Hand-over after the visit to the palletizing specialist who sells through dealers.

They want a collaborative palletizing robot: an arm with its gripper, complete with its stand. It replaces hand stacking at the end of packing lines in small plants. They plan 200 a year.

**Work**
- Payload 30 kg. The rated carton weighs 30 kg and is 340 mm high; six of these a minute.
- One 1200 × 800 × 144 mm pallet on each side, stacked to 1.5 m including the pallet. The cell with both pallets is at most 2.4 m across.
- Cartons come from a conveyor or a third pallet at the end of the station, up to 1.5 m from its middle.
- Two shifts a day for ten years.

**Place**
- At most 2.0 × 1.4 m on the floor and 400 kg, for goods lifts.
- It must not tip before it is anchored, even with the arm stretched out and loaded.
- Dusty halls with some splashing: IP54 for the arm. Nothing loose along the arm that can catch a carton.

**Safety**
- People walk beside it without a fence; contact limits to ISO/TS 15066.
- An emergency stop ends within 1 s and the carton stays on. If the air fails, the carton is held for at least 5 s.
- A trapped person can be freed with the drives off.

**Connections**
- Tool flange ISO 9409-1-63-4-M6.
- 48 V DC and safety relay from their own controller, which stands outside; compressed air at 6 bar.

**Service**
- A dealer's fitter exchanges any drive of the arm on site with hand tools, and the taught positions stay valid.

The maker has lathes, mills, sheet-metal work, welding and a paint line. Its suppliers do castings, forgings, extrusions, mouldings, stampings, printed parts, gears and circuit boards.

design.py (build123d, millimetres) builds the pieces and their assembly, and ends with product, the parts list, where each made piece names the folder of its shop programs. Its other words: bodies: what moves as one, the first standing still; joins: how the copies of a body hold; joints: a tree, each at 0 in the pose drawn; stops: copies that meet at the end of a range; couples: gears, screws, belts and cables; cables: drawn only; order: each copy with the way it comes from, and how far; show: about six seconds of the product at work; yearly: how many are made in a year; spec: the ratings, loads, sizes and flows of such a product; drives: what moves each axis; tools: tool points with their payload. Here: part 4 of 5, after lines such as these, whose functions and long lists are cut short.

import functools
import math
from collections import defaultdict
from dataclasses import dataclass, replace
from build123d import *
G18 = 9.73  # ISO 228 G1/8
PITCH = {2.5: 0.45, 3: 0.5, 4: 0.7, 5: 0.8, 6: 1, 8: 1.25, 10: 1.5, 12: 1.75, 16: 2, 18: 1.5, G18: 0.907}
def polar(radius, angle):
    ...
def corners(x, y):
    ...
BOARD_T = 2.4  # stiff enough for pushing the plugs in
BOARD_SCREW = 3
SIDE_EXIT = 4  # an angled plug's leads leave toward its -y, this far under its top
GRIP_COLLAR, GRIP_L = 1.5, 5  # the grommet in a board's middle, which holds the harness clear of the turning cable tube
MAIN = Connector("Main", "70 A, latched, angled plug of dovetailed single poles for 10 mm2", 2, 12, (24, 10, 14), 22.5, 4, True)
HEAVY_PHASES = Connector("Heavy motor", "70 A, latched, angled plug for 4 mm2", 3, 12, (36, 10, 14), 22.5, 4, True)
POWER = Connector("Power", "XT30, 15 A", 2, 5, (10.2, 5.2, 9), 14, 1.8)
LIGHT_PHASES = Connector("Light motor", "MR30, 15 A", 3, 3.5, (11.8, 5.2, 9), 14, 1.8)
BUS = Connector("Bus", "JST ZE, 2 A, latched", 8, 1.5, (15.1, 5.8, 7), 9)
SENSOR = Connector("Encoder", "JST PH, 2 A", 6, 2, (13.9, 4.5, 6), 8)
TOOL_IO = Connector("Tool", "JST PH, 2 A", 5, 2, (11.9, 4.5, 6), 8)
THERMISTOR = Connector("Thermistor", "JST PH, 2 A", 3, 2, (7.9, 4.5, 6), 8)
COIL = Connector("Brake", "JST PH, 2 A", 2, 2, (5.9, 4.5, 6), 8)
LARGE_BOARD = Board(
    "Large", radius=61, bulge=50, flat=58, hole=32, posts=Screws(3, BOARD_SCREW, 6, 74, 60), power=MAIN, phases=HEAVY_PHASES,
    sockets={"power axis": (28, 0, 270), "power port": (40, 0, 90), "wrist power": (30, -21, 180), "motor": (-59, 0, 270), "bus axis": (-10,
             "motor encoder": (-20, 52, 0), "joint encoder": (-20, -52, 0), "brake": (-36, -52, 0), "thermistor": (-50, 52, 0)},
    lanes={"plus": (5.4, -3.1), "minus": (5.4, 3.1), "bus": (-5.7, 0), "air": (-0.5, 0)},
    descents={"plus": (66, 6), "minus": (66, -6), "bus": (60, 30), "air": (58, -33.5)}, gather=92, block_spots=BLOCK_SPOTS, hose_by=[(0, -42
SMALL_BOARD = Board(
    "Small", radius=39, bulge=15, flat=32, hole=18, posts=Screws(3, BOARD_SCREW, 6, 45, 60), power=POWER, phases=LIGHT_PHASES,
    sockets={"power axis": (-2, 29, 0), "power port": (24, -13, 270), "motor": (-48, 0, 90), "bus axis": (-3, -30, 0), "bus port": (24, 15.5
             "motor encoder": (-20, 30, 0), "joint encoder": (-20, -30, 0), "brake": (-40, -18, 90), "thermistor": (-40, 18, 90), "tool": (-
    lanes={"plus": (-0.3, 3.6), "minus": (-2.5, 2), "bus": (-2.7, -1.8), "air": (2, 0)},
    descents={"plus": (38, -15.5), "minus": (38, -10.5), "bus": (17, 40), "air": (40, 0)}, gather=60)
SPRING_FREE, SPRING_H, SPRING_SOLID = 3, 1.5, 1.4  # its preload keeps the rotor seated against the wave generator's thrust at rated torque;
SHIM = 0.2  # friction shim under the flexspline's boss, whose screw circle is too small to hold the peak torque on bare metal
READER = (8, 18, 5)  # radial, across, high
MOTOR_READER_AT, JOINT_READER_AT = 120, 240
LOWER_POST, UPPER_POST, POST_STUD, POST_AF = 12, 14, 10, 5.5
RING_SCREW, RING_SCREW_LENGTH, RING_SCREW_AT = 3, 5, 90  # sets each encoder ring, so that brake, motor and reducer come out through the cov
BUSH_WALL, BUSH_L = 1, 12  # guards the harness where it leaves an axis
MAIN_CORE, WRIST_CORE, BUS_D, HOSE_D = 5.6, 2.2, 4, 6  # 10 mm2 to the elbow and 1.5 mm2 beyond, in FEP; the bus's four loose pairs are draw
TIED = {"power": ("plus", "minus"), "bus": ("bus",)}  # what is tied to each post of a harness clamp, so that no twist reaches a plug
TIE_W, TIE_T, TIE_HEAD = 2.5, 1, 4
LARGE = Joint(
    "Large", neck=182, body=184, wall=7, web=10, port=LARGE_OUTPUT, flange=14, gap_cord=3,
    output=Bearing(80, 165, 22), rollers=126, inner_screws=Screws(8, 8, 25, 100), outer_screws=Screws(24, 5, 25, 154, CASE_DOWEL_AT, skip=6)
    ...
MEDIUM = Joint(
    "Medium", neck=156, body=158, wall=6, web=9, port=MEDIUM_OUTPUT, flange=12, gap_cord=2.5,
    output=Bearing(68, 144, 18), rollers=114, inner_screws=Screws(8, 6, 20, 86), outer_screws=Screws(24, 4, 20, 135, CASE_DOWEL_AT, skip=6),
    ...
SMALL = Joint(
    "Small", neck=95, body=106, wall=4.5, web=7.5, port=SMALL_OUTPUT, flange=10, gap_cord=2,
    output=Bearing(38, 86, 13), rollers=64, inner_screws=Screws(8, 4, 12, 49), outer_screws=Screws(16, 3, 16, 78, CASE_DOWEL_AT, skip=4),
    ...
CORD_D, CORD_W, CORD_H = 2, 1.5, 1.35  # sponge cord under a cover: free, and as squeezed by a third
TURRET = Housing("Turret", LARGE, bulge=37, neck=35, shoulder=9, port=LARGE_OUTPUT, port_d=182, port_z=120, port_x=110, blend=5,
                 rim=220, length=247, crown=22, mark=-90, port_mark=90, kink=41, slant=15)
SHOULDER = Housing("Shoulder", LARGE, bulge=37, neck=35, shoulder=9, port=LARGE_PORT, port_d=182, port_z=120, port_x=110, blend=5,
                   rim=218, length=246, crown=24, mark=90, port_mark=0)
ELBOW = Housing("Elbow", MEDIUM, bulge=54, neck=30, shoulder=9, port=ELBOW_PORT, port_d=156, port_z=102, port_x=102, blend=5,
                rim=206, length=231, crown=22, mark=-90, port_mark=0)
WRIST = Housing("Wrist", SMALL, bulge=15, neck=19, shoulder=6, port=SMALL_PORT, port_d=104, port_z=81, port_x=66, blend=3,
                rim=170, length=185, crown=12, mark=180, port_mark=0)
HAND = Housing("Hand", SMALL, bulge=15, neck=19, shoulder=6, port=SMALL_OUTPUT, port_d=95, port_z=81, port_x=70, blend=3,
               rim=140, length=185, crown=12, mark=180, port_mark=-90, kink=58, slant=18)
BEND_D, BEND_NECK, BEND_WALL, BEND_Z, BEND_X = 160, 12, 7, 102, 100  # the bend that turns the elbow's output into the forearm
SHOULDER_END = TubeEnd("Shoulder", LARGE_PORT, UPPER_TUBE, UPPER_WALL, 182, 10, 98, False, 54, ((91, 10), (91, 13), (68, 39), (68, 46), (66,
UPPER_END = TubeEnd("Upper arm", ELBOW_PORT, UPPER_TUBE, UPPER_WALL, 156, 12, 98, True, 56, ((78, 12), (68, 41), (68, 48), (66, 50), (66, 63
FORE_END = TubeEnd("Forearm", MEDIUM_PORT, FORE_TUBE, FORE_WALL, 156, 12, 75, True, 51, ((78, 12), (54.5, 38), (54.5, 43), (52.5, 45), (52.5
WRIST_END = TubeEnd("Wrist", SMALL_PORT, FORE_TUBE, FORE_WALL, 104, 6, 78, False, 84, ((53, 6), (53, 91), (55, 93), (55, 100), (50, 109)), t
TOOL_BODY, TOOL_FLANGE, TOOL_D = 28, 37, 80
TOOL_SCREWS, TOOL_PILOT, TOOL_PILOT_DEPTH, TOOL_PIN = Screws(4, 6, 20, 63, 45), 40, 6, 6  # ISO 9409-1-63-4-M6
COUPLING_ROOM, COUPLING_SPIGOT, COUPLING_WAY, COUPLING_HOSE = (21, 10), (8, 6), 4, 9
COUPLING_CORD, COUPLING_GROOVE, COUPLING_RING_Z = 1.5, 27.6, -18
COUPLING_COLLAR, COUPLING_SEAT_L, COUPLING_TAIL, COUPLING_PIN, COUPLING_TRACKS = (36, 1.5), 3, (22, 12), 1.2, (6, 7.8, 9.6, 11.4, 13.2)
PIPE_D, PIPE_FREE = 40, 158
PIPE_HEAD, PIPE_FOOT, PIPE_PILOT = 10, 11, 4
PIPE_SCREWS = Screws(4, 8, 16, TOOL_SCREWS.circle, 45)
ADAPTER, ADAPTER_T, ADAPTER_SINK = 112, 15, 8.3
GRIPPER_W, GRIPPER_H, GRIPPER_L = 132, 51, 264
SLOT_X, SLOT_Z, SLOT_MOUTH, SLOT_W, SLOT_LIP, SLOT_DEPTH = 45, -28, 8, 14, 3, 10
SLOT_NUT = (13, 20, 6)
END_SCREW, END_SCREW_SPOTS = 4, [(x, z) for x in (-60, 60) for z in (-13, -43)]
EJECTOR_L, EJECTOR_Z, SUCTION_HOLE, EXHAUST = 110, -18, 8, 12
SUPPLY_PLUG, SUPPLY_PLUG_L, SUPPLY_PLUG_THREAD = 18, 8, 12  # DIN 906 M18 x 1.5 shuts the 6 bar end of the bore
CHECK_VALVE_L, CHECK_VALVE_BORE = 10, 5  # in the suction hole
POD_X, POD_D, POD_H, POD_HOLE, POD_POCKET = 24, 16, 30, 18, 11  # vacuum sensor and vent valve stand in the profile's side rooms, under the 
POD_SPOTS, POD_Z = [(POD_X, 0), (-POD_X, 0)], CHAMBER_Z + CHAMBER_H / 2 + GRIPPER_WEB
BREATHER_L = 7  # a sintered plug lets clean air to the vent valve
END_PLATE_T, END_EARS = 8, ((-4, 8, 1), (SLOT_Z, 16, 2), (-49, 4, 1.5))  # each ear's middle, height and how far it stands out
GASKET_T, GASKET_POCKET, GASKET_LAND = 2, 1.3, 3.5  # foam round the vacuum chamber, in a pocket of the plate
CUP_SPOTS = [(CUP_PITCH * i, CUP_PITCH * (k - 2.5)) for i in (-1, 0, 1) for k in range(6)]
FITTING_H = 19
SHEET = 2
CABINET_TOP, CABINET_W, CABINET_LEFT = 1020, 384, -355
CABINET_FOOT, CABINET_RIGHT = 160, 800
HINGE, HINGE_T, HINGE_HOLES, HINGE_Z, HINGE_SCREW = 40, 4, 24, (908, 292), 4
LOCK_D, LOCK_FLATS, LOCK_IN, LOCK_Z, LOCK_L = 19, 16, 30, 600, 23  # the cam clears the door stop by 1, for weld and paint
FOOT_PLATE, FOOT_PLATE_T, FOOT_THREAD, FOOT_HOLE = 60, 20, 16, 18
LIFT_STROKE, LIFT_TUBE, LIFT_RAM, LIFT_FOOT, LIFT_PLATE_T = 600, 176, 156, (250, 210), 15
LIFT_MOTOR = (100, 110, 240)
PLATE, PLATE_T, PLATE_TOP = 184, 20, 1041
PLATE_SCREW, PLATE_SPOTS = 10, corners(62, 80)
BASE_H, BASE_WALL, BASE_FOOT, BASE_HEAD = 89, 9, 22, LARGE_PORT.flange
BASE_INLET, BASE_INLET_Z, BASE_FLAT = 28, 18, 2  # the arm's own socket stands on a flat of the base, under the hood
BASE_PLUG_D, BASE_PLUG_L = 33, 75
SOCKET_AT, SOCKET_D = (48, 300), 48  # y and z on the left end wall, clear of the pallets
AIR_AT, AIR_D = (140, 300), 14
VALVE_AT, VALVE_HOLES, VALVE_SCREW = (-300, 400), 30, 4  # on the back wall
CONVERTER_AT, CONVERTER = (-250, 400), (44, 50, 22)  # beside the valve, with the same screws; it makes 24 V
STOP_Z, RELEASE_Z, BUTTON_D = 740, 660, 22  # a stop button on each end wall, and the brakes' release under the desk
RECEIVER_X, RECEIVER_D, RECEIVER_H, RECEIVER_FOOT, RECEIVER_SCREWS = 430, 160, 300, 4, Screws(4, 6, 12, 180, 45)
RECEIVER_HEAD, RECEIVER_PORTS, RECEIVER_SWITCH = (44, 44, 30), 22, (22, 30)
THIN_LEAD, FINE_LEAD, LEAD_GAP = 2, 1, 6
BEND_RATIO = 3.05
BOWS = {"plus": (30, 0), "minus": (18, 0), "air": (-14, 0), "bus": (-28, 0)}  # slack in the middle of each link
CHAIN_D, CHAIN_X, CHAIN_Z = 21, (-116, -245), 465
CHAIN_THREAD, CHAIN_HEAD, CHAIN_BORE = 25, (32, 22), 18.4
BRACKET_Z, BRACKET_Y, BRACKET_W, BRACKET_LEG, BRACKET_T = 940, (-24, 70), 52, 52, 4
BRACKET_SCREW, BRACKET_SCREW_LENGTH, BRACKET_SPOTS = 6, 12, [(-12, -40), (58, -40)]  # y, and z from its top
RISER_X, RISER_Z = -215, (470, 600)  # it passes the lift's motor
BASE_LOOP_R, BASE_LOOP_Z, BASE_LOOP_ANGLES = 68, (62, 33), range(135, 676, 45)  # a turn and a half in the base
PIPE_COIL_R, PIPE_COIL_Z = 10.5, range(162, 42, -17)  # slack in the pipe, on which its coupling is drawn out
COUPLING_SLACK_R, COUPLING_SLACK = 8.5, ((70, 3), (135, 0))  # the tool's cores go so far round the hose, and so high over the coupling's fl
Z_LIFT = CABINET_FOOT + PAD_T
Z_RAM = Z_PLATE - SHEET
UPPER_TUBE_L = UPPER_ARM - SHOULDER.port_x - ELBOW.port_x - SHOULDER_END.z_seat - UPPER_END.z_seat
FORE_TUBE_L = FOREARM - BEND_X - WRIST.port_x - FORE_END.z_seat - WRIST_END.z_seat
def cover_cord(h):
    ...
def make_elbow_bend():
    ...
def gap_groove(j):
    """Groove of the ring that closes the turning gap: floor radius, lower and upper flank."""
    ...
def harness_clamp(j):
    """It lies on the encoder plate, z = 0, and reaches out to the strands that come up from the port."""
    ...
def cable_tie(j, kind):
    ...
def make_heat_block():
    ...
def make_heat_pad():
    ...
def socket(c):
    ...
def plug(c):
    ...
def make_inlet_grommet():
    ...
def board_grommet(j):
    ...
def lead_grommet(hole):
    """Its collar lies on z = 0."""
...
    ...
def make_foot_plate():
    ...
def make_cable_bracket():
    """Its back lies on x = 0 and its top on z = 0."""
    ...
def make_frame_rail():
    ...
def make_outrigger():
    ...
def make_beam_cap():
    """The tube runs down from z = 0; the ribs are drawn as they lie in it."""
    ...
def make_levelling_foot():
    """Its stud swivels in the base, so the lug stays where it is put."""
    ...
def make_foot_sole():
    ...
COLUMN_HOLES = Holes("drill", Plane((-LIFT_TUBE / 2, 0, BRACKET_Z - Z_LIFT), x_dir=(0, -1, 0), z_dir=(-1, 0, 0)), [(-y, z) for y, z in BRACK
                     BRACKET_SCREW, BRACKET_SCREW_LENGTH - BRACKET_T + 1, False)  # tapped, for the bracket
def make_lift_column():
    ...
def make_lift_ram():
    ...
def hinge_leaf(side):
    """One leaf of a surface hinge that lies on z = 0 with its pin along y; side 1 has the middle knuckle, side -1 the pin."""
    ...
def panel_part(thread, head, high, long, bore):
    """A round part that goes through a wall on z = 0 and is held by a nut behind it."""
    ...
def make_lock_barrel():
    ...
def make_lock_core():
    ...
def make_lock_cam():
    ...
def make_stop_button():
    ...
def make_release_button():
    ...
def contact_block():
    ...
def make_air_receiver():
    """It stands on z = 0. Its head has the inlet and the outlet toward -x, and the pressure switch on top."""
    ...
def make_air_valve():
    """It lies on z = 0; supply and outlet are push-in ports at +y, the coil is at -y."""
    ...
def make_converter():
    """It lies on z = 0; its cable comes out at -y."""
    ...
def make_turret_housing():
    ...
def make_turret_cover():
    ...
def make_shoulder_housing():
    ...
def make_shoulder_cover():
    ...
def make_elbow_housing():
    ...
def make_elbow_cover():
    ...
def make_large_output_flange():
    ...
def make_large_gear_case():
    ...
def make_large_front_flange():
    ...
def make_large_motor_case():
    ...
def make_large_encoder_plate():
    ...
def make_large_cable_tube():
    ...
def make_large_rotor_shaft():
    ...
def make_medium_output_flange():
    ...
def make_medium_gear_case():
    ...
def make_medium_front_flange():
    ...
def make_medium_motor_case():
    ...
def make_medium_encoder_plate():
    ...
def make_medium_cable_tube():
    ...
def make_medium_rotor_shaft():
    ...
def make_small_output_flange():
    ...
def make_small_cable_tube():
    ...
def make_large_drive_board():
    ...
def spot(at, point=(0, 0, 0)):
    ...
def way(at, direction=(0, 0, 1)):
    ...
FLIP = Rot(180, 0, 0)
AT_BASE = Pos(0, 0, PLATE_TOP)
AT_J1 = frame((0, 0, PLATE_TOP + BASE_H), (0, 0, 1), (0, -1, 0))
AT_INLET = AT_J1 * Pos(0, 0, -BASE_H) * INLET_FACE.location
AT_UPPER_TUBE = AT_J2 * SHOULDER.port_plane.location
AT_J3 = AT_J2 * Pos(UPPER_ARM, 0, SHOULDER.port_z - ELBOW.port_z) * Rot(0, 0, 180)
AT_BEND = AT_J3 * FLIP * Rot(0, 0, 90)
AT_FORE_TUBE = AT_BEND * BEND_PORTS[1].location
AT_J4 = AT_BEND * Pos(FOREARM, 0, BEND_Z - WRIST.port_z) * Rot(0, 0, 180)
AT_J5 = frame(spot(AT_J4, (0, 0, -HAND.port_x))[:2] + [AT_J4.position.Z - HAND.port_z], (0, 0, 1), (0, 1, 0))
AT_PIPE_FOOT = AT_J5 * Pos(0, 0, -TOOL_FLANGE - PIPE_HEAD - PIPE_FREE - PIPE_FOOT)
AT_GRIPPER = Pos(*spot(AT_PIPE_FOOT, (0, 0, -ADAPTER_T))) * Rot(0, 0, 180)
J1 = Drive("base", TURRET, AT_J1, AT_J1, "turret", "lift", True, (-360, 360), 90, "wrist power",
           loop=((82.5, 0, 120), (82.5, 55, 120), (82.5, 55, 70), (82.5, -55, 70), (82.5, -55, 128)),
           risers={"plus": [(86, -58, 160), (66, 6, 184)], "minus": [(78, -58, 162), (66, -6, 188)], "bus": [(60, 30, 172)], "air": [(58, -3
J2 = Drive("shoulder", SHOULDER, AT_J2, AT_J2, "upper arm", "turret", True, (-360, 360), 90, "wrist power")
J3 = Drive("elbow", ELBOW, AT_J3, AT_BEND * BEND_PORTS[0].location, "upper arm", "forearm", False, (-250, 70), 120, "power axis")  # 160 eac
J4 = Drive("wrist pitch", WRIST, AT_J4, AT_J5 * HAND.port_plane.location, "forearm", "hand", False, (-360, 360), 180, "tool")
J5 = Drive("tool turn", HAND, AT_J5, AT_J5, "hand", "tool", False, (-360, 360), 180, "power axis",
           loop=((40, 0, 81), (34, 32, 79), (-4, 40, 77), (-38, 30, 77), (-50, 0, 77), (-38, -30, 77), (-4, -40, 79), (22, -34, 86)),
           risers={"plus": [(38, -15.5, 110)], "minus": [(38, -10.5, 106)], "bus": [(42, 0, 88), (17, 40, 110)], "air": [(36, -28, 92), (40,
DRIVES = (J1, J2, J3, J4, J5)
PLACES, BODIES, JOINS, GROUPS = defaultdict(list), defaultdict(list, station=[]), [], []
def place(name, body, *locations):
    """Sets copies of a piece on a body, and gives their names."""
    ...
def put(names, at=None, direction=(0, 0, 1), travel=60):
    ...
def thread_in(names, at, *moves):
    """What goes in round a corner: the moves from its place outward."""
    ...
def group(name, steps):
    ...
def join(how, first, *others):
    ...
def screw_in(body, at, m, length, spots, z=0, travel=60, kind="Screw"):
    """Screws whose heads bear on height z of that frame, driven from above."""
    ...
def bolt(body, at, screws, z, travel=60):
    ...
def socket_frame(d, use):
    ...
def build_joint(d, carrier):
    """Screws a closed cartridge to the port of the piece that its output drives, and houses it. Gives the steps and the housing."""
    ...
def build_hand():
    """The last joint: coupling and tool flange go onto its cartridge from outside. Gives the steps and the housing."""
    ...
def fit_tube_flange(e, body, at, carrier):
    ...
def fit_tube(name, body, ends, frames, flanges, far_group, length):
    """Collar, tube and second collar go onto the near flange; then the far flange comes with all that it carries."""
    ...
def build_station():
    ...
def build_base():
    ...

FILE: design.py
def build_gripper():
    """Gripper and pipe are built, wired and tried as one tool, which four screws put on the arm."""
    at, down = AT_GRIPPER, (0, 0, -1)
    at_head, at_adapter = AT_J5 * Pos(0, 0, -TOOL_FLANGE) * FLIP, AT_PIPE_FOOT * Pos(0, 0, -ADAPTER_T)
    pipe = place("Pipe", "tool", AT_PIPE_FOOT)
    pin = place(f"Dowel {TOOL_PIN}x16", "tool", at_head * Pos(TOOL_SCREWS.circle / 2, 0, -8))
    at_ejector = at * AT_EXHAUST.location * FLIP
    body, ejector, rings = place("Gripper body", "tool", at), place("Ejector", "tool", at_ejector), place("Ejector ring", "tool", at_ejector) + place("Ejector nose ring", "tool", at_ejector)
    check_valve = place("Check valve", "tool", at * AT_SUCTION.location)
    coupling = place("Pipe coupling", "tool", at_head * Pos(0, 0, -PIPE_PILOT) * FLIP)
    join("press", coupling, pipe)
    join("press", pin, pipe)
    join("press", rings, body)  # the cartridge is pushed in and sits on its squeezed O-rings
    join("press", check_valve, body)
    at_cups = [at * Pos(x, y, -GRIPPER_H) for x, y in CUP_SPOTS]
    steps = [put(body), put(check_valve, at, down, 30), put(place("Supply plug", "tool", at * SUPPLY_END.location * Pos(0, EJECTOR_Z, -1)), at, (0, 1, 0), 20), put(ejector + rings, at, (0, -1, 0), 120),
             *[put(place("Slot nut", "tool", *[at * Pos(x, side * SLOT_X, -SLOT_LIP) for x in (SLOT_X, -SLOT_X)]), at, (0, side, 0), 110) for side in (-1, 1)], put(place("Air fitting", "tool", at), at),
             *[put(place(name, "tool", at * Pos(x, y, POD_Z)), at) for name, (x, y) in zip(("Vacuum sensor", "Vent valve"), POD_SPOTS)]]
    for name, turn in (("Exhaust plate", 0), ("End plate", 180)):
        at_end = at * Rot(0, 0, turn) * Plane.XZ.offset(GRIPPER_L / 2).location
        steps += [put(place("Gripper gasket", "tool", at_end * Pos(0, 0, (GASKET_POCKET - GASKET_T) / 2)), at_end, travel=20), put(place(name, "tool", at_end), at_end, travel=20),
                  screw_in("tool", at_end, END_SCREW, 16, END_SCREW_SPOTS, END_PLATE_T - END_SCREW - 0.5, 30)]
        if name == "Exhaust plate":
            steps.append(put(place("Breather", "tool", at_end * Pos(-POD_X, EJECTOR_Z, END_PLATE_T)), at_end, travel=20))
    steps += [put(place("Cup fitting", "tool", *at_cups), at, down, 30), put(place("Bellows cup", "tool", *at_cups), at, down, 30)]
    gripper = group("gripper", steps)
    stem = group("pipe", [put(pipe), put(pin, at)])
    from_aside = lambda face, spots, z, length: [thread_in(place(f"Screw M6x{length}", "tool", face * Pos(x, y, z)), face, (0, 0, 30), (4 * x, 4 * y, 0)) for x, y in spots]
    tool = group("tool", [put(stem), put(place("Adapter plate", "tool", at_adapter), at, down), bolt("tool", at_adapter * FLIP, PIPE_SCREWS, -PIPE_SCREWS.m - 0.5),
                          put(gripper, at, down), *from_aside(at_adapter, corners(SLOT_X, SLOT_X), ADAPTER_T - ADAPTER_SINK, 16), put(coupling, at)])
    return [put(tool, at, down), *from_aside(at_head, TOOL_SCREWS.spots, PIPE_HEAD, TOOL_SCREWS.length)]

def build_robot():
    station = build_station()
    foot, base = build_base()
    bend = place("Elbow bend", "forearm", AT_BEND)
    j1, turret = build_joint(J1, base)
    j2, shoulder = build_joint(J2, turret)
    j3, elbow = build_joint(J3, bend)
    j5, hand = build_hand()
    j4, wrist = build_joint(J4, hand)
    upper_frames, fore_frames = (AT_UPPER_TUBE, AT_J3 * ELBOW.port_plane.location), (AT_FORE_TUBE, AT_J4 * WRIST.port_plane.location)
    at_shoulder, shoulder_flange = fit_tube_flange(SHOULDER_END, "upper arm", upper_frames[0], shoulder)
    at_elbow, elbow_flange = fit_tube_flange(UPPER_END, "upper arm", upper_frames[1], elbow)
    at_bend, bend_flange = fit_tube_flange(FORE_END, "forearm", fore_frames[0], bend)
    at_wrist, wrist_flange = fit_tube_flange(WRIST_END, "forearm", fore_frames[1], wrist)
    elbow_unit = group("elbow unit", [put(bend), *j3, *at_elbow, *at_bend])
    wrist_unit = group("wrist unit", [*j5, *j4, *at_wrist])
    upper = fit_tube("Upper arm tube", "upper arm", (SHOULDER_END, UPPER_END), upper_frames, (shoulder_flange, elbow_flange), elbow_unit, UPPER_TUBE_L)
    fore = fit_tube("Forearm tube", "forearm", (FORE_END, WRIST_END), fore_frames, (bend_flange, wrist_flange), wrist_unit, FORE_TUBE_L)
    tool = build_gripper()
    return [*GROUPS, *station, *foot, *j1, *j2, *at_shoulder, *upper, *fore, *tool]


ORDER = build_robot()

# ---------------------------------------------------------------- cables and hoses

CABLES = []


def on(body, at, *points):
    return [(body, Vector(spot(at, point))) for point in points]


def cable(d, finish, corners_):
    """Straight runs between the corners, each of which is bent round at three diameters; in the energy chain all bend as it does."""
    through = []
    note = lambda body, point, heading: through.append([body, [round(v, 2) for v in point], [round(v, 4) for v in heading]])
    note(*corners_[0], (corners_[1][1] - corners_[0][1]).normalized())
    for (_, before), (body, corner), (_, after) in zip(corners_, corners_[1:], corners_[2:]):
        come, go = (corner - before).normalized(), (after - corner).normalized()
        half = math.radians(come.get_angle(go)) / 2
        if half < 0.1:
            note(body, corner, (come + go).normalized())
            continue
        in_chain = body == "station" and abs(corner.Y) + abs(corner.Z - CHAIN_Z) < CHAIN_D and corner.X < 0
        reach = (BEND_RATIO * CHAIN_D + CHAIN_Z - corner.Z if in_chain else BEND_RATIO * d) * math.tan(half)
        if (corner - come * reach - Vector(through[-1][1])).length > 0.5:
            note(body, corner - come * reach, come)
        note(body, corner + (go - come).normalized() * reach * math.tan(half / 2), (come + go).normalized())
        note(body, corner + go * reach, go)
    body, end = corners_[-1]
    if (end - Vector(through[-1][1])).length < 0.5:
        through.pop()
    note(body, end, (end - corners_[-2][1]).normalized())
    CABLES.append({"d": d, "finish": finish, "through": through})


def beside(corners_, offset):
    """The corners of a strand that lies so far off a bundle's middle where the bundle starts."""
    points, offset = [(corners_[0][0], corners_[0][1] + Vector(offset))], Vector(offset)
    for (_, before), (body, corner), (_, after) in zip(corners_, corners_[1:], corners_[2:]):
        come, go = (corner - before).normalized(), (after - corner).normalized()
        share = offset.dot(go) / (1 + come.dot(go))
        points.append((body, corner + offset - come * share))
        offset -= (come + go) * share
    return [*points, (corners_[-1][0], corners_[-1][1] + offset)]


def over_board(j, use, d):
    """The height at which a plug's leads run over the board."""
    c = j.board.connector(use)
    return j.z_board + BOARD_T + c.mated + (-SIDE_EXIT if c.angled else BEND_RATIO * d)


def plug_end(drive, use, d, pole=0):
    """Out of an angled plug's side, or from a straight one up to where its lead turns over."""
    c = drive.housing.joint.board.connector(use)
    x = pole * c.pitch
    return on(drive.case, socket_frame(drive, use), *[(x, -c.size[1] / 2, c.mated - SIDE_EXIT)] if c.angled else [(x, 0, c.mated), (x, 0, c.mated + BEND_RATIO * d)])


def through_axis(drive, strand, z_top):
    """From over the board through its grommet and down the cable tube; all the way from there to the next grip takes the twist."""
    j = drive.housing.joint
    u, v = j.board.lanes[strand]
    twist = (drive.at.inverse() * drive.at_output).orientation.Z
    by = j.board.hose_by if strand == "air" else []
    run = on(drive.case, drive.at, *[(x, y, z_top) for x, y in by], (u, v, z_top), (u, v, j.z_tube_top - 5))
    run += on(drive.output, drive.at * Rot(0, 0, twist / 2), (u, v, j.z_tube_top / 2)) + on(drive.output, drive.at_output, (u, v, 5))
    return run + on(drive.output, AT_BEND, (u, -v, BEND_Z - u), (BEND_X, -v, BEND_Z - u)) * (drive is J3)


def through_port(drive, strand, z_top):
    """From over the board down beside the stack, and out at the port."""
    h, b = drive.housing, drive.housing.joint.board
    (x, y), (u, v) = b.descents[strand], b.lanes[strand]
    if drive.loop:
        loop = beside(on(drive.case, drive.at, (h.port_x, 0, h.port_z), *drive.loop), way(drive.at, (0, -v, u)))
        return on(drive.case, drive.at, (x, y, z_top), *drive.risers[strand][::-1]) + loop[::-1]
    return on(drive.case, drive.at, (x, y, z_top), (x, y, h.port_z + u), (b.gather, -v, h.port_z + u), (h.port_x, -v, h.port_z + u))


def ways_out(drive, strand, back, onward):
    """A strand's ways out of a joint, from those heights over the board: the one toward the base, and the one toward the tool."""
    ways = (through_axis, through_port) if drive.case_moves else (through_port, through_axis)
    link = {J2: (AT_UPPER_TUBE, UPPER_TUBE_L), J3: (AT_FORE_TUBE, FORE_TUBE_L)}.get(drive)
    bow = on(drive.case if drive.case_moves else drive.output, link[0], (*BOWS[strand], link[1] / 2)) if link else []
    return ways[0](drive, strand, back), ways[1](drive, strand, onward) + bow


def from_cabinet(strand):
    """The lift's loom: from the cabinet's socket up to the bracket, through the chain, and under the hood to the base's plug."""
    (fixed, moving), (y, z), (u, v) = CHAIN_X, SOCKET_AT, LARGE_BOARD.lanes[strand]
    inlet, arch = PLATE_TOP + BASE_INLET_Z, BRACKET_Z + 40
    middle = (on("lift", AT_INLET, (0, 0, BASE_PLUG_L)) + on("lift", Pos(), (moving, 0, inlet), (moving, 0, Z_RAM - CHAIN_HEAD[1]))
              + on("station", Pos(), (moving, 0, CHAIN_Z), (fixed, 0, CHAIN_Z), (fixed, 0, arch), (fixed, y, arch), (fixed, y, RISER_Z[1]), (RISER_X, y, RISER_Z[0]), (RISER_X, y, z), socket_back(0, 0)))
    return beside(middle, (0, v, u))[::-1]


def in_base(strand):
    """From the base's socket round the loop and up to the first axis."""
    (high, low), last = BASE_LOOP_Z, len(BASE_LOOP_ANGLES) - 1
    turns = [(*polar(BASE_LOOP_R, angle), high + (low - high) * k / last) for k, angle in enumerate(BASE_LOOP_ANGLES)]
    middle = on("lift", AT_BASE, (0, 0, BASE_H), (0, 0, high), *turns, (42, 0, BASE_FOOT + 4), (-20, 0, BASE_INLET_Z)) + on("lift", AT_INLET, (0, 0, BASE_FLAT - BASE_WALL))
    return beside(middle, way(AT_J1, (*LARGE_BOARD.lanes[strand], 0)))[:0:-1]


def in_pipe(start, angle):
    """From that radius on the coupling's tail down the pipe in a loose coil, which ends at that angle."""
    angles = [angle + 90 * k for k in range(len(PIPE_COIL_Z))][::-1]
    tail = ADAPTER_T + PIPE_FOOT + PIPE_FREE + PIPE_HEAD + PIPE_PILOT - COUPLING_TAIL[1]
    x, y = polar(start, angles[0] + 45)
    return on("tool", AT_GRIPPER, (x, y, tail), (x, y, tail - 6), *[(*polar(PIPE_COIL_R, a), z) for a, z in zip(angles, PIPE_COIL_Z)])


def socket_back(dy, dz, x=CABINET_LEFT + 25):
    return x, SOCKET_AT[0] + dy, SOCKET_AT[1] + dz


def lay_harness():
    cable(CHAIN_D, "black plastic", on("station", Pos(), (CHAIN_X[0], 0, BRACKET_Z - BRACKET_T - CHAIN_HEAD[1]), *[(x, 0, CHAIN_Z) for x in CHAIN_X]) + on("lift", Pos(), (CHAIN_X[1], 0, Z_RAM - CHAIN_HEAD[1])))
    for strand, kind, pole, finish in (("plus", "power", 0.5, "red rubber"), ("minus", "power", -0.5, "black rubber"), ("bus", "bus", 0, "green rubber")):
        run, d = in_base(strand), LARGE.strands[strand]
        cable(d, finish, from_cabinet(strand))
        for drive in DRIVES:
            j = drive.housing.joint
            back, onward = (f"{kind} {side}" for side in (("axis", "port") if drive.case_moves else ("port", "axis")))
            onward, d_onward = "wrist power" if (drive, kind) == (J3, "power") else onward, j.strands[strand]
            ways = ways_out(drive, strand, over_board(j, back, d), over_board(j, onward, d_onward))
            cable(d, finish, run + (plug_end(drive, back, d, pole) + ways[0])[::-1])
            run, d = plug_end(drive, onward, d_onward, pole) + ways[1], d_onward

    valve_x, valve_y, valve_top = VALVE_AT[0], CABINET_W / 2 - SHEET - 11, VALVE_AT[1] + 42
    port_x, port_y, port_z = RECEIVER_X - RECEIVER_HEAD[0] / 2 - 14, RECEIVER_PORTS / 2, CABINET_FOOT + RECEIVER_H + RECEIVER_HEAD[2] / 2
    cable(HOSE_D, "blue plastic", on("station", Pos(), (CABINET_LEFT + 20, *AIR_AT), (port_x - 100, *AIR_AT), (port_x - 100, -port_y, port_z), (port_x, -port_y, port_z)))
    cable(HOSE_D, "blue plastic", on("station", Pos(), (port_x, port_y, port_z), (port_x - 60, port_y, port_z), (port_x - 60, valve_y, valve_top + 80), (valve_x - 9, valve_y, valve_top + 80), (valve_x - 9, valve_y, valve_top)))
    riser = from_cabinet("air")[1:]
    x, y, z = riser[0][1] + Vector(0, 0, 45)
    cable(HOSE_D, "blue plastic", on("station", Pos(), (valve_x + 9, valve_y, valve_top), (valve_x + 9, valve_y, valve_top + 40), (valve_x + 9, 130, valve_top + 40), (valve_x + 9, 130, z), (x, 130, z), (x, y, z)) + riser[1:])
    hose, z_coupling = in_base("air"), -SMALL.port.pilot - COUPLING_ROOM[1]
    for drive in DRIVES:
        z_top = drive.housing.joint.z_board + BOARD_T + GRIP_COLLAR + BEND_RATIO * HOSE_D
        back, onward = ways_out(drive, "air", z_top, z_top)
        hose += back[::-1] + onward
    cable(HOSE_D, "blue plastic", hose + on("tool", AT_J5, (0, 0, z_coupling + 3), (0, 0, z_coupling)))  # six lengths, drawn as one through their unions
    cable(HOSE_D, "blue plastic", in_pipe(0, 90) + on("tool", AT_GRIPPER, (0, 0, FITTING_H + 6), (0, 0, FITTING_H)))

    z_pod, z_turn = POD_Z + POD_H, POD_Z + POD_H + BEND_RATIO * THIN_LEAD
    for strand, pole, (x, y), angle in zip(("plus", "minus"), (1, -1), POD_SPOTS, (0, 180)):  # the coupling's loose cores take the power cores' lanes in the last axis
        u, v = SMALL_BOARD.lanes[strand]
        start = math.degrees(math.atan2(v, u))
        slack = on("tool", AT_J5, (u, v, -SMALL.port.pilot - 2), *[(*polar(COUPLING_SLACK_R, start - pole * turn), z_coupling + high) for turn, high in COUPLING_SLACK])
        cable(THIN_LEAD, "grey rubber", plug_end(J5, "tool", THIN_LEAD, pole) + through_axis(J5, strand, over_board(SMALL, "tool", THIN_LEAD)) + slack)
        inner = x - math.copysign(2 * BEND_RATIO * THIN_LEAD + 0.8, x)
        run = in_pipe(8, angle) + on("tool", AT_GRIPPER, (inner, y, z_turn), (x, y, z_turn), (x, y, z_pod))
        if strand == "plus":
            cable(THIN_LEAD, "grey rubber", run)
        else:
            for side, colour in ((1, "red"), (-1, "black")):  # the vent valve's two cores
                cable(FINE_LEAD, colour + " rubber", beside(run, way(socket_frame(J5, "tool"), (side * FINE_LEAD / 2, 0, 0))))

    cable(8, "orange rubber", on("station", Pos(), socket_back(0, -15), socket_back(0, -15, -LIFT_TUBE / 2 - LIFT_MOTOR[0])))
    cable(4, "grey rubber", on("station", Pos(), socket_back(14, 10), socket_back(14, 10, valve_x), (valve_x, valve_y, SOCKET_AT[1] + 10), (valve_x, valve_y, VALVE_AT[1] - 68)))
    converter_x, converter_z = CONVERTER_AT
    cable(4, "grey rubber", on("station", Pos(), socket_back(0, 15), socket_back(0, 15, converter_x), (converter_x, valve_y, SOCKET_AT[1] + 15), (converter_x, valve_y, converter_z - CONVERTER[1] / 2)))
    z_switch, z_low = CABINET_FOOT + RECEIVER_H + RECEIVER_HEAD[2] + RECEIVER_SWITCH[1], SOCKET_AT[1] - 10
    cable(4, "grey rubber", on("station", Pos(), socket_back(14, -10), socket_back(14, -10, valve_x + 20), (valve_x + 20, 160, z_low), (RECEIVER_X, 160, z_low),
                               (RECEIVER_X, 160, z_switch + 25), (RECEIVER_X, 0, z_switch + 25), (RECEIVER_X, 0, z_switch)))
    left, right = CABINET_LEFT + SHEET + 45, CABINET_RIGHT - SHEET - 45  # the backs of the contact blocks
    cable(5, "yellow rubber", on("station", Pos(), socket_back(-14, 10), socket_back(-14, 10, left + 20), (left + 20, 0, STOP_Z), (left, 0, STOP_Z)))
    cable(5, "yellow rubber", on("station", Pos(), (left - 15, 15, STOP_Z), (left - 15, 140, STOP_Z), (right - 100, 140, STOP_Z), (right - 100, 0, STOP_Z), (right, 0, STOP_Z)))
    cable(4, "yellow rubber", on("station", Pos(), (right + 15, 0, STOP_Z - 20), (right + 15, 0, RELEASE_Z + 20)))


def lay_leads(drive):
    """The leads of motor, thermistor, brake and encoders come up past the board's edge."""
    j, b = drive.housing.joint, drive.housing.joint.board
    side = 1 if b.sockets["motor"][2] < 180 else -1
    for pole, colour in zip((-1, 0, 1), ("red", "white", "black")):
        over = 0.87 * j.lead * (pole == 0)  # the middle one lies on the other two
        x, y, z = over - b.bulge - b.radius - LEAD_GAP, side * pole * (j.lead + 0.1) / 2, j.z_leads - 0.29 * j.lead + over
        rise = on(drive.case, drive.at, (2.2 - j.stator / 2, y, z), (x, y, z), (x, y, over_board(j, "motor", j.lead)))
        cable(j.lead, colour + " rubber", rise + plug_end(drive, "motor", j.lead, pole)[::-1])
    for use in ("thermistor", "brake", "motor encoder", "joint encoder"):
        d, (x, y, _) = FINE_LEAD if use == "thermistor" else THIN_LEAD, b.sockets[use]
        centre = max(x, -b.bulge)
        x, y = polar(b.radius + 5, math.degrees(math.atan2(y, x - centre)))
        x += centre
        start = {"thermistor": [(along, 0, j.z_leads - 0.7 * j.lead - 0.4) for along in (2.2 - j.stator / 2, -j.barrel / 2 - 8)],
                 "brake": [(*polar(j.brake / 2, math.degrees(math.atan2(y, x))), j.z_post - 5)],
                 "motor encoder": [(*polar(j.track + READER[0] / 2, MOTOR_READER_AT), j.z_plate - READER[2] / 2)],
                 "joint encoder": [(*polar(j.track + READER[0] / 2, JOINT_READER_AT), j.z_plate_top + READER[2] / 2)]}[use]
        cable(d, "grey rubber", on(drive.case, drive.at, *start, (x, y, start[0][2]), (x, y, over_board(j, use, d))) + plug_end(drive, use, d)[::-1])


lay_harness()
for drive in DRIVES:
    lay_leads(drive)

# ---------------------------------------------------------------- what is made and what is bought

ALUMINIUM, STEEL, SHEET_STEEL = "aluminium 6061-T6", "mild steel S235", "steel DC01"
WHITE, BLACK, LIGHT_GREY = "#e4e4e6 paint", "#222224 paint", "#d8d9dc paint"
PIECES = {}


def made(name, material, finish, **more):
    PIECES[name] = {"folder": name.lower().replace(" ", "_"), "material": material, "finish": finish, **more}


def bought(name, unit, material=None, finish=None, grams=None, **more):
    PIECES[name] = {"bought": unit, **{key: value for key, value in (("material", material), ("finish", finish), ("grams", grams)) if value}, **more}


def female(m, spots, z0, z1, pitch=None):
    return [{"male": False, "d": m, "pitch": pitch or PITCH[m], "from": [x, y, z0], "to": [x, y, z1]} for x, y in spots]


def male(m, z0, z1, pitch=None):
    return [{"male": True, "d": m, "pitch": pitch or PITCH[m], "from": [0, 0, z0], "to": [0, 0, z1]}]


for h in (TURRET, SHOULDER, ELBOW, WRIST, HAND):
    made(f"{h.name} housing", "aluminium A356", WHITE)
    made(f"{h.name} cover", "ABS", "#2b2b2c plastic")
    bought(f"{h.name} cover cord", f"EPDM sponge cord {CORD_D} mm, for the {h.name.lower()} cover", "foam", "black rubber", 2)
made("Elbow bend", "aluminium A356", WHITE)

# after catalogue units of these sizes, since the narrow and hollow ones are built to order: grams of bearing rings, circular spline, flexspline, wave generator, stator, windings, rotor and brake,
#   and ratings of motor, brake and reducer
for j, grams, motor, brake, gear in (
        (LARGE, (960, 1170, 740, 420, 920, 1040, 200, 850, 1150), "7.4 N m at 38 A, 10.5 N m peak at 55 A, 2400 rpm", "10 N m, 48 V 16 W", "819 N m mean, 1147 N m peak, 2033 N m in a stop"),
        (MEDIUM, (690, 640, 500, 280, 660, 780, 150, 540, 700), "4.6 N m at 32 A, 7.6 N m peak at 53 A, 3200 rpm", "5 N m, 48 V 12 W", "586 N m mean, 841 N m peak, 1530 N m in a stop"),
        (SMALL, (140, 205, 110, 50, 75, 125, 18, 55, 160), "0.6 N m at 6.5 A, 1.1 N m peak at 12 A, 4800 rpm", "1 N m, 48 V 6 W", "64 N m mean, 120 N m peak, 191 N m in a stop")):
    size = lambda b: f"{b.bore} x {b.outer} x {b.width}"
    for piece in ("output flange", "gear case", "front flange", "motor case", "encoder plate", "cable tube"):
        made(f"{j.name} {piece}", "aluminium 7075-T6" if piece == "output flange" else ALUMINIUM, "aluminium")
    made(f"{j.name} rotor shaft", "alloy steel 42CrMo4", "blackened steel")
    unit = f"sealed crossed roller bearing {size(j.output)}, drilled to order: inner ring counterbored, outer ring drilled and tapped, an O-ring groove in each"
    bought(f"{j.name} output bearing inner", unit, "bearing steel 100Cr6", "bright steel", grams[0])
    bought(f"{j.name} output bearing outer", unit, "bearing steel 100Cr6", "bright steel", grams[1],
           threads=female(j.outer_screws.m, j.outer_screws.spots, j.z_gear_case, j.z_bearing) + female(j.case_screws.m, j.case_screws.spots, j.z_gear_case, j.z_gear_case - j.case_screws.length))
    unit = f"strain wave reducer, high-torque cup set {j.gear_size}, to order with narrow flange and hollow wave generator, {j.ratio} to 1, {gear}"
    bought(f"{j.name} circular spline", unit, "ductile iron", "grey steel", grams[2])
    bought(f"{j.name} flexspline", unit, "alloy steel", "bright steel", grams[3])
    bought(f"{j.name} wave generator", unit, "bearing steel 100Cr6", "bright steel", grams[4])
    unit = f"frameless torque motor {j.stator} x {j.stack}, bore {j.rotor_bore}, with thermistor, 48 V, {motor}"
    bought(f"{j.name} motor stator", unit, "laminated silicon steel", "steel", grams[5])
    bought(f"{j.name} motor windings", unit, "copper, potted", "copper", grams[6])
    bought(f"{j.name} motor rotor", unit, "steel ring with neodymium magnets", "nickel", grams[7])
    unit = f"thin spring-applied brake {brake}, bore {j.brake_seat}, {j.brake} x {j.brake_height}"
    bought(f"{j.name} brake body", unit, STEEL, "zinc steel", grams[8], threads=female(BOARD_SCREW, j.board.posts.spots, j.z_post, j.z_post - POST_STUD))
    bought(f"{j.name} brake disc", unit, "aluminium with linings", "black", grams[8] // 13)
    for part in ("inner", "outer"):
        bought(f"{j.name} rotor bearing {part}", f"sealed thin section ball bearing {size(j.bearing)}", "bearing steel 100Cr6", "bright steel")
        bought(f"{j.name} tube bearing {part}", f"sealed thin section ball bearing {size(j.steady)}", "bearing steel 100Cr6", "bright steel")
    bought(f"{j.name} shaft seal", f"rotary shaft seal {size(j.seal)}, NBR", "rubber NBR", "black rubber", j.seal.bore // 6)
    bought(f"{j.name} inner seal", f"rubber-cased rotary seal {size(j.inner_seal)}, FKM, with a PTFE lip", "rubber FKM", "brown rubber")
    bought(f"{j.name} harness grommet", f"slit cable grommet {j.board.hole} with four holes, with strain relief", "rubber NBR", "black rubber")
    bought(f"{j.name} wave spring", f"nested wave spring for a {j.bearing.outer} bore, {SPRING_FREE} free, {SPRING_H} fitted at {j.preload} N, {SPRING_SOLID} solid", "spring steel", "blackened steel", 3)
    bought(f"{j.name} circlip", f"shaft circlip DIN 471 {j.cam_seat} x {j.clip.thick}, groove {j.clip.groove} x {j.clip.slot}", "spring steel", "blackened spring steel", flexible=True)
    bought(f"{j.name} friction shim", f"diamond-coated friction shim {j.boss} x {SHIM}, friction 0.5", "spring steel", "nickel")
    bought(f"{j.name} harness bush", f"flanged polymer bush {j.tube_bore} x {j.tube_bore + 2 * BUSH_WALL} x {BUSH_L}", "PA6", "grey plastic")
    bought(f"Lead grommet {j.lead_hole}", f"push-in rubber lead bush for a {j.lead_hole} mm hole", "rubber NBR", "black rubber")
    bought(f"{j.name} gap ring", f"O-ring {2 * gap_groove(j)[0]:.0f} x {j.gap_cord}, NBR, PTFE coated", "rubber NBR", "black rubber", 3)
    for where, bore in j.grease_rings.items():
        bought(f"{j.name} {where} ring", f"O-ring {bore} x {j.grease_cord}, NBR", "rubber NBR", "black rubber")
    for part, bits, weight, (radius, z) in zip(("motor", "joint"), (17, 20), (j.encoder - 12, j.encoder), j.ring_seats):
        bought(f"{j.name} {part} encoder ring", f"absolute magnetic encoder ring {j.encoder}, bore {2 * radius:g}, {bits} bit, for a set screw", "stainless steel", "black", weight,
               threads=[{"male": False, "d": RING_SCREW, "pitch": PITCH[RING_SCREW], "from": [*polar(j.encoder / 2, RING_SCREW_AT), z], "to": [*polar(radius, RING_SCREW_AT), z]}])
    bought(f"Key {j.key[0]}x{j.key[1]}", f"parallel key DIN 6885 A {j.key[0]} x {j.key[0]} x {j.key[1]}", "steel C45", "bright steel")
for b in (LARGE_BOARD, SMALL_BOARD):
    made(f"{b.name} drive board", "FR4", "green")
made("Heat block", ALUMINIUM, "aluminium")
bought("Heat pad", "two-part insulating gap filler, alumina-filled, 3.5 W/m K, 3 ml, cures in place to 50 Shore 00", "polyurethane rubber", "grey rubber", 8)
for j in (LARGE, SMALL):
    made(f"{j.name} harness clamp", "PA12", "grey plastic")
    for kind in TIED:
        bought(f"{j.name} {kind} tie", f"cable tie {TIE_W} x 100, for the {j.name.lower()} clamp's {kind} strands", "PA6", "black plastic", flexible=True)
for c in (MAIN, HEAVY_PHASES, POWER, LIGHT_PHASES, BUS, SENSOR, TOOL_IO, THERMISTOR, COIL):
    colour = "yellow plastic" if c.pitch > 2 else "white plastic"
    bought(f"{c.name} socket", f"keyed upright board socket {c.series}, {c.poles} poles", "PA6 with gilded brass contacts", colour)
    bought(f"{c.name} plug", f"keyed cable plug {c.series}, {c.poles} poles", "PA6 with gilded brass contacts", colour)
bought("Inlet grommet", "cable grommet 22 with four holes, slit, with strain relief", "rubber NBR", "black rubber")
bought("Encoder reader", "read head for absolute magnetic rings, 5 V 0.1 A, BiSS-C over RS-422, with a turn counter that needs no battery, six-core cable and plug", "potted circuit", "blue plastic", 3)
for high in (LOWER_POST, UPPER_POST):
    bought(f"Standoff M3x{high}", f"hexagon standoff M3 x {high}, male and female", "brass", "brass", 3, threads=male(BOARD_SCREW, 0, -POST_STUD) + female(BOARD_SCREW, [(0, 0)], high, high - 6))

for e in (SHOULDER_END, UPPER_END, FORE_END, WRIST_END):
    made(f"{e.name} tube flange", ALUMINIUM, BLACK)
    made(f"{e.name} collar", ALUMINIUM, BLACK)
for name in ("Upper arm tube", "Forearm tube"):
    made(name, ALUMINIUM, "#323234 paint")
for name in ("Base", "Tool flange"):
    made(name, ALUMINIUM, WHITE)
for name in ("Pipe", "Adapter plate"):
    made(name, ALUMINIUM, LIGHT_GREY)
made("Gripper body", "aluminium 6063-T6", LIGHT_GREY)
made("Gripper gasket", "foam", "black rubber")  # closed-cell EPDM
for name in ("End plate", "Exhaust plate"):
    made(name, ALUMINIUM, "#a82a2c paint")
unit = "multistage vacuum ejector cartridge 19 x 110 with O-rings and silencer, 6 bar, uses 110 l/min, sucks 300"
bought("Ejector", unit, "acetal", "grey plastic", 30)
bought("Ejector ring", unit, "rubber NBR", "black rubber")
bought("Ejector nose ring", unit, "rubber NBR", "black rubber")
bought("Supply plug", "pipe plug DIN 906 M18 x 1.5, with sealant", "brass", "brass", threads=male(SUPPLY_PLUG, 0, -SUPPLY_PLUG_L))
bought("Check valve", f"press-in non-return cartridge {SUCTION_HOLE} x {CHECK_VALVE_L} for vacuum, opens at 10 mbar", "brass", "brass")
bought("Vacuum sensor", "vacuum sensor G1/8, -1 to 0 bar, 5 V 10 mA, 0.5 to 4.5 V out, with sealing ring and three-core cable", "brass", "nickel", 25, threads=male(G18, 0, -5))
bought("Vent valve", "miniature solenoid valve 2/2 G1/8, shut without current, 12 V 1.5 W, with sealing ring and two leads", "brass", "nickel", 30, threads=male(G18, 0, -5))
bought("Air fitting", "push-in fitting G1/8 for 6 mm tube, with sealing ring", "brass", "nickel", 12, threads=male(G18, 0, -6))
bought("Hose union", "straight push-in union for 6 mm tube, 10 bar", "PBT", "black plastic", 4)
bought("Breather", "sintered bronze breather filter G1/8, 40 um, flush, with hexagon socket", "sintered bronze", "brass", threads=male(G18, 0, -BREATHER_L))
unit = "docking coupling for robot tools, 30 mm, IP67, five 2 A contacts and a sealed swivelling air way for 6 mm tube"
bought("Flange coupling", unit + ": robot's half, with O-ring and leads", "PBT with gilded brass contacts", "black plastic", 25)
bought("Flange coupling ring", unit + ": robot's half, with O-ring and leads", "rubber NBR", "black rubber")
bought("Pipe coupling", unit + ": tool's half, with push-in terminals", "PBT with gilded brass contacts", "black plastic", 12)

bought("Key hole plug", "push-in rubber sealing plug for a 9 mm hole", "rubber EPDM", "black rubber")
unit = "bellows suction cup 42 mm, 2.5 folds, G1/8 male with restrictor and sealing ring, 45 N"
bought("Cup fitting", unit, "aluminium", "#1c2c50 paint", 7, threads=male(G18, 0, 7))
bought("Bellows cup", unit, "silicone rubber", "#1f4fa8 rubber", 16)
bought("Slot nut", "slot nut for groove 8, M6", "steel", "zinc steel", 10, threads=female(6, [(0, 0)], 0, -SLOT_NUT[2]))

for name in ("Mounting plate", "Deck", "Lift pad", "Foot plate", "Frame rail", "Outrigger", "Pallet guide", "Cable bracket", "Door stop"):
    made(name, STEEL, WHITE)
for name in ("Cabinet shell", "Front wall", "Back wall", "End wall", "Lift door", "Desk door"):
    made(name, SHEET_STEEL, WHITE)
for name in ("Hood", "Guard wall", "Guard lid"):
    made(name, SHEET_STEEL, BLACK)
unit = "servo lifting column, ball screw 25 x 5, 600 stroke, 48 V 400 W with brake and drive with safe torque off, 2500 N, 1500 N m"
bought("Lift column", unit, "aluminium", "aluminium", 27000,
       threads=[{"male": False, "d": BRACKET_SCREW, "pitch": PITCH[BRACKET_SCREW], "from": spot(COLUMN_HOLES.face.location, (x, y, 0)),
                 "to": spot(COLUMN_HOLES.face.location, (x, y, -COLUMN_HOLES.depth))} for x, y in COLUMN_HOLES.spots])
bought("Lift ram", unit, "aluminium", "aluminium", 16000, threads=female(PLATE_SCREW, PLATE_SPOTS, Z_RAM - Z_LIFT, Z_RAM - Z_LIFT - LIFT_PLATE_T - 2))
unit = f"round energy chain {CHAIN_D}, bends at {BEND_RATIO * CHAIN_D:.0f}, with M{CHAIN_THREAD} ends that grip the strands"
bought("Chain end", unit, "PA6", "black plastic", 20, threads=male(CHAIN_THREAD, 0, -14, 1.5))
bought("Chain end nut", f"panel nut M{CHAIN_THREAD} x 1.5", "brass", "nickel", 10, threads=female(CHAIN_THREAD, [(0, 0)], 0, 5, 1.5))
unit = "swivel levelling foot M16 x 80, base 80, with rubber sole, anchor lug and lock nut"
bought("Levelling foot", unit, "steel", "zinc steel", 650, threads=male(FOOT_THREAD, 30, 110))
bought("Foot sole", unit, "rubber NBR", "black rubber")
bought("Foot nut", "ISO4035 M16")
bought("Beam cap", "ribbed end plug for square tube 80 x 80 x 4", "polyethylene", "black plastic")
bought("Clinch nut", f"CLINCH M{HINGE_SCREW}")
for name in ("Hinge frame leaf", "Hinge door leaf"):
    bought(name, "surface hinge 40 x 40, zinc die casting", "zinc", "#d8d9dc paint", 25)
unit = f"cam lock {LOCK_D} x {LOCK_L} with straight cam"
bought("Lock barrel", unit, "zinc", "chrome", 22, threads=male(LOCK_D, 0, -LOCK_L, 1))
bought("Lock core", unit, "zinc", "chrome", 22)
bought("Lock cam", unit, "steel", "zinc steel", 12)
bought("Lock nut", "panel nut M19 x 1", "steel", "zinc steel", 4, threads=female(LOCK_D, [(0, 0)], 0, 3, 1))
bought("Arm socket", "circular panel connector M48, 4 x 70 A, earth and 28 signal contacts, keyed", "aluminium", "nickel", 190, threads=male(SOCKET_D, 0, -25, 1.5))
bought("Arm socket nut", "panel nut M48 x 1.5", "brass", "nickel", 35, threads=female(SOCKET_D, [(0, 0)], 0, 5, 1.5))
unit = "2 x 70 A, 8 signal contacts and an air way for 6 mm tube, keyed, IP67"
bought("Base socket", f"hybrid flange socket with gasket and strain relief, {unit}", "aluminium", "nickel", 60)
bought("Base plug", f"hybrid cable plug with locking ring and gland, {unit}", "aluminium", "black", 120)
bought("Air inlet", "bulkhead push-in union M14 for 8 and 6 mm tube", "brass", "nickel", 25, threads=male(AIR_D, 0, -20, 1))
bought("Air inlet nut", "panel nut M14 x 1", "brass", "nickel", 3, threads=female(AIR_D, [(0, 0)], 0, 4, 1))
bought("Air valve", "solenoid valve 3/2, latching coil, 24 V 3 W, with push-in fittings", "aluminium", "aluminium", 220, threads=female(VALVE_SCREW, [(0, s * VALVE_HOLES / 2) for s in (1, -1)], 0, 8))
bought("Converter", "potted DC-DC converter, 48 to 24 V, 10 W, with four-core cable", "aluminium", "black", 90, threads=female(VALVE_SCREW, [(0, s * VALVE_HOLES / 2) for s in (1, -1)], 0, 8))
bought("Air receiver", "upright air receiver 5 l, 10 bar, with non-return inlet, safety valve, drain and 24 V pressure switch", "steel", "#1f4fa8 paint", 3600)
for name, unit, colour in (("Stop", "emergency stop button 22, head 40, twist release, 2 NC", "red"), ("Release", "shrouded push button 22, hold to run, 2 NO", "blue")):
    bought(f"{name} button", unit, "PA6", f"{colour} plastic", 30, threads=male(BUTTON_D, 0, -18, 1))
    bought(f"{name} contacts", unit, "PA6", "black plastic", 45, threads=female(BUTTON_D, [(0, 0)], 0, -18, 1))
for name in PLACES:
    kind, _, size = name.rpartition(" ")
    if kind in ("Screw", "Countersunk screw", "Button screw", "Set screw", "Dowel"):
        standard = {"Screw": "ISO4762", "Countersunk screw": "ISO10642", "Button screw": "ISO7380", "Set screw": "ISO4026", "Dowel": "ISO2338"}[kind]
        bought(name, f"{standard} {size}", finish="blackened steel" if kind != "Dowel" else None)


def copies(name, piece):
    return [at * piece for at in PLACES[name]]


if __name__ == "__main__":
    assembly = Compound(children=[
        *copies("Frame rail", make_frame_rail()),  # Frame rail
        *copies("Outrigger", make_outrigger()),  # Outrigger
        *copies("Pallet guide", make_pallet_guide()),  # Pallet guide
        *copies("Cable bracket", make_cable_bracket()),  # Cable bracket
        *copies("Inlet grommet", make_inlet_grommet()),  # Inlet grommet
        *copies("Chain end", panel_part(CHAIN_THREAD, *CHAIN_HEAD, 14, CHAIN_BORE)),  # Chain end
        *copies("Chain end nut", nut(CHAIN_THREAD, 30, 5)),  # Chain end nut
        *copies("Foot plate", make_foot_plate()),  # Foot plate
        *copies("Deck", make_deck()),  # Deck
        *copies("Lift pad", make_lift_pad()),  # Lift pad
        *copies("Cabinet shell", make_cabinet_shell()),  # Cabinet shell
        *copies("Front wall", make_front_wall()),  # Front wall
        *copies("Back wall", make_back_wall()),  # Back wall
        *copies("End wall", make_end_wall()),  # End wall
        *copies("Door stop", make_door_stop()),  # Door stop
        *copies("Lift column", make_lift_column()),  # Lift column
        *copies("Lift ram", make_lift_ram()),  # Lift ram
        *copies("Clinch nut", make_clinch_nut()),  # Clinch nut
        *copies("Foot nut", nut(FOOT_THREAD, 24, 8)),  # Foot nut
        *copies("Levelling foot", make_levelling_foot()),  # Levelling foot
        *copies("Foot sole", make_foot_sole()),  # Foot sole
        *copies("Beam cap", make_beam_cap()),  # Beam cap
        *copies("Arm socket", panel_part(SOCKET_D, 58, 22, 25, 0)),  # Arm socket
        *copies("Arm socket nut", nut(SOCKET_D, 55, 5)),  # Arm socket nut
        *copies("Air inlet", panel_part(AIR_D, 18, 14, 20, 6.1)),  # Air inlet
        *copies("Air inlet nut", nut(AIR_D, 17, 4)),  # Air inlet nut
        *copies("Stop button", make_stop_button()),  # Stop button
        *copies("Stop contacts", contact_block()),  # Stop contacts
        *copies("Release button", make_release_button()),  # Release button
        *copies("Release contacts", contact_block()),  # Release contacts
        *copies("Air receiver", make_air_receiver()),  # Air receiver
        *copies("Air valve", make_air_valve()),  # Air valve
        *copies("Converter", make_converter()),  # Converter
        *copies("Desk door", make_desk_door()),  # Desk door
        *copies("Lock barrel", make_lock_barrel()),  # Lock barrel
        *copies("Lock core", make_lock_core()),  # Lock core
        *copies("Lock cam", make_lock_cam()),  # Lock cam
        *copies("Hinge frame leaf", hinge_leaf(-1)),  # Hinge frame leaf
        *copies("Hinge door leaf", hinge_leaf(1)),  # Hinge door leaf
        *copies("Lock nut", nut(LOCK_D, 22, 3)),  # Lock nut
        *copies("Lift door", make_lift_door()),  # Lift door
        *copies("Mounting plate", make_mounting_plate()),  # Mounting plate
        *copies("Base", make_base()),  # Base
        *copies("Base socket", make_base_socket()),  # Base socket
        *copies("Base plug", make_base_plug()),  # Base plug
        *copies("Hood", make_hood()),  # Hood
        *copies("Guard wall", make_guard_wall()),  # Guard wall
        *copies("Guard lid", make_guard_lid()),  # Guard lid
        *copies("Elbow bend", make_elbow_bend()),  # Elbow bend
        *copies("Tool flange", make_tool_flange()),  # Tool flange
        *copies("Flange coupling", make_flange_coupling()),  # Flange coupling
        *copies("Flange coupling ring", o_ring(COUPLING_GROOVE, COUPLING_CORD)),  # Flange coupling ring
        *copies("Large output flange", make_large_output_flange()),  # Large output flange
        *copies("Large cable tube", make_large_cable_tube()),  # Large cable tube
        *copies("Large gap ring", gap_ring(LARGE)),  # Large gap ring
        *copies("Large flange ring", grease_ring(LARGE, "flange")),  # Large flange ring
        *copies("Large case ring", grease_ring(LARGE, "case")),  # Large case ring
        *copies("Large spline ring", grease_ring(LARGE, "spline")),  # Large spline ring
        *copies("Large output bearing inner", output_bearing_inner(LARGE)),  # Large output bearing inner
        *copies("Large output bearing outer", output_bearing_outer(LARGE)),  # Large output bearing outer
        *copies("Large flexspline", flexspline(LARGE)),  # Large flexspline
        *copies("Large circular spline", circular_spline(LARGE)),  # Large circular spline
        *copies("Large wave generator", wave_generator(LARGE)),  # Large wave generator
        *copies("Large friction shim", friction_shim(LARGE)),  # Large friction shim
        *copies("Large harness bush", harness_bush(LARGE)),  # Large harness bush
        *copies("Large harness grommet", board_grommet(LARGE)),  # Large harness grommet
        *copies("Large harness clamp", harness_clamp(LARGE)),  # Large harness clamp
        *copies("Large power tie", cable_tie(LARGE, "power")),  # Large power tie
        *copies("Large bus tie", cable_tie(LARGE, "bus")),  # Large bus tie
        *copies("Lead grommet 10", lead_grommet(LARGE.lead_hole)),  # Lead grommet 10
        *copies("Hose union", make_hose_union()),  # Hose union
        *copies("Large gear case", make_large_gear_case()),  # Large gear case
        *copies("Large front flange", make_large_front_flange()),  # Large front flange
        *copies("Large motor case", make_large_motor_case()),  # Large motor case
        *copies("Large encoder plate", make_large_encoder_plate()),  # Large encoder plate
        *copies("Large rotor shaft", make_large_rotor_shaft()),  # Large rotor shaft
        *copies("Large motor rotor", rotor(LARGE)),  # Large motor rotor
        *copies("Large motor stator", stator(LARGE)),  # Large motor stator
        *copies("Large motor windings", windings(LARGE)),  # Large motor windings
        *copies("Large rotor bearing inner", ball_bearing_inner(LARGE.bearing)),  # Large rotor bearing inner
        *copies("Large rotor bearing outer", ball_bearing_outer(LARGE.bearing)),  # Large rotor bearing outer
        *copies("Large tube bearing inner", ball_bearing_inner(LARGE.steady)),  # Large tube bearing inner
        *copies("Large tube bearing outer", ball_bearing_outer(LARGE.steady)),  # Large tube bearing outer
        *copies("Large shaft seal", shaft_seal(LARGE.seal)),  # Large shaft seal
        *copies("Large inner seal", inner_seal(LARGE.inner_seal)),  # Large inner seal
        *copies("Large wave spring", wave_spring(LARGE.bearing)),  # Large wave spring
        *copies("Large circlip", circlip(LARGE.clip)),  # Large circlip
        *copies("Large brake body", brake_body(LARGE)),  # Large brake body
        *copies("Large brake disc", brake_disc(LARGE)),  # Large brake disc
        *copies("Large motor encoder ring", motor_encoder_ring(LARGE)),  # Large motor encoder ring
        *copies("Large joint encoder ring", joint_encoder_ring(LARGE)),  # Large joint encoder ring
        *copies("Turret housing", make_turret_housing()),  # Turret housing
        *copies("Turret cover", make_turret_cover()),  # Turret cover
        *copies("Turret cover cord", cover_cord(TURRET)),  # Turret cover cord
        *copies("Encoder reader", make_encoder_reader()),  # Encoder reader
        *copies("Standoff M3x12", standoff(LOWER_POST)),  # Standoff M3x12
        *copies("Standoff M3x14", standoff(UPPER_POST)),  # Standoff M3x14
        *copies("Large drive board", make_large_drive_board()),  # Large drive board
        *copies("Heat block", make_heat_block()),  # Heat block
        *copies("Heat pad", make_heat_pad()),  # Heat pad
        *copies("Main socket", socket(MAIN)),  # Main socket
        *copies("Main plug", plug(MAIN)),  # Main plug
        *copies("Power socket", socket(POWER)),  # Power socket
        *copies("Power plug", plug(POWER)),  # Power plug
        *copies("Heavy motor socket", socket(HEAVY_PHASES)),  # Heavy motor socket
        *copies("Heavy motor plug", plug(HEAVY_PHASES)),  # Heavy motor plug
        *copies("Bus socket", socket(BUS)),  # Bus socket
        *copies("Bus plug", plug(BUS)),  # Bus plug
        *copies("Encoder socket", socket(SENSOR)),  # Encoder socket
        *copies("Encoder plug", plug(SENSOR)),  # Encoder plug
        *copies("Brake socket", socket(COIL)),  # Brake socket
        *copies("Brake plug", plug(COIL)),  # Brake plug
        *copies("Thermistor socket", socket(THERMISTOR)),  # Thermistor socket
        *copies("Thermistor plug", plug(THERMISTOR)),  # Thermistor plug
        *copies("Shoulder housing", make_shoulder_housing()),  # Shoulder housing
        *copies("Shoulder cover", make_shoulder_cover()),  # Shoulder cover
        *copies("Shoulder cover cord", cover_cord(SHOULDER)),  # Shoulder cover cord
        *copies("Medium output flange", make_medium_output_flange()),  # Medium output flange
        *copies("Medium cable tube", make_medium_cable_tube()),  # Medium cable tube
        *copies("Medium gap ring", gap_ring(MEDIUM)),  # Medium gap ring
        *copies("Medium flange ring", grease_ring(MEDIUM, "flange")),  # Medium flange ring
        *copies("Medium case ring", grease_ring(MEDIUM, "case")),  # Medium case ring
        *copies("Medium spline ring", grease_ring(MEDIUM, "spline")),  # Medium spline ring
        *copies("Medium output bearing inner", output_bearing_inner(MEDIUM)),  # Medium output bearing inner
        *copies("Medium output bearing outer", output_bearing_outer(MEDIUM)),  # Medium output bearing outer
        *copies("Medium flexspline", flexspline(MEDIUM)),  # Medium flexspline
        *copies("Medium circular spline", circular_spline(MEDIUM)),  # Medium circular spline
        *copies("Medium wave generator", wave_generator(MEDIUM)),  # Medium wave generator
        *copies("Medium friction shim", friction_shim(MEDIUM)),  # Medium friction shim
        *copies("Medium harness bush", harness_bush(MEDIUM)),  # Medium harness bush
        *copies("Medium harness grommet", board_grommet(MEDIUM)),  # Medium harness grommet
        *copies("Medium gear case", make_medium_gear_case()),  # Medium gear case
        *copies("Medium front flange", make_medium_front_flange()),  # Medium front flange
        *copies("Medium motor case", make_medium_motor_case()),  # Medium motor case
        *copies("Medium encoder plate", make_medium_encoder_plate()),  # Medium encoder plate
        *copies("Medium rotor shaft", make_medium_rotor_shaft()),  # Medium rotor shaft
        *copies("Medium motor rotor", rotor(MEDIUM)),  # Medium motor rotor
        *copies("Medium motor stator", stator(MEDIUM)),  # Medium motor stator
        *copies("Medium motor windings", windings(MEDIUM)),  # Medium motor windings
        *copies("Medium rotor bearing inner", ball_bearing_inner(MEDIUM.bearing)),  # Medium rotor bearing inner
        *copies("Medium rotor bearing outer", ball_bearing_outer(MEDIUM.bearing)),  # Medium rotor bearing outer
        *copies("Medium tube bearing inner", ball_bearing_inner(MEDIUM.steady)),  # Medium tube bearing inner
        *copies("Medium tube bearing outer", ball_bearing_outer(MEDIUM.steady)),  # Medium tube bearing outer
        *copies("Medium shaft seal", shaft_seal(MEDIUM.seal)),  # Medium shaft seal
        *copies("Medium inner seal", inner_seal(MEDIUM.inner_seal)),  # Medium inner seal
        *copies("Medium wave spring", wave_spring(MEDIUM.bearing)),  # Medium wave spring
        *copies("Medium circlip", circlip(MEDIUM.clip)),  # Medium circlip
        *copies("Medium brake body", brake_body(MEDIUM)),  # Medium brake body
        *copies("Medium brake disc", brake_disc(MEDIUM)),  # Medium brake disc
        *copies("Medium motor encoder ring", motor_encoder_ring(MEDIUM)),  # Medium motor encoder ring
        *copies("Medium joint encoder ring", joint_encoder_ring(MEDIUM)),  # Medium joint encoder ring
        *copies("Elbow housing", make_elbow_housing()),  # Elbow housing
        *copies("Elbow cover", make_elbow_cover()),  # Elbow cover
        *copies("Elbow cover cord", cover_cord(ELBOW)),  # Elbow cover cord
        *copies("Small output flange", make_small_output_flange()),  # Small output flange
        *copies("Small cable tube", make_small_cable_tube()),  # Small cable tube
        *copies("Small gap ring", gap_ring(SMALL)),  # Small gap ring
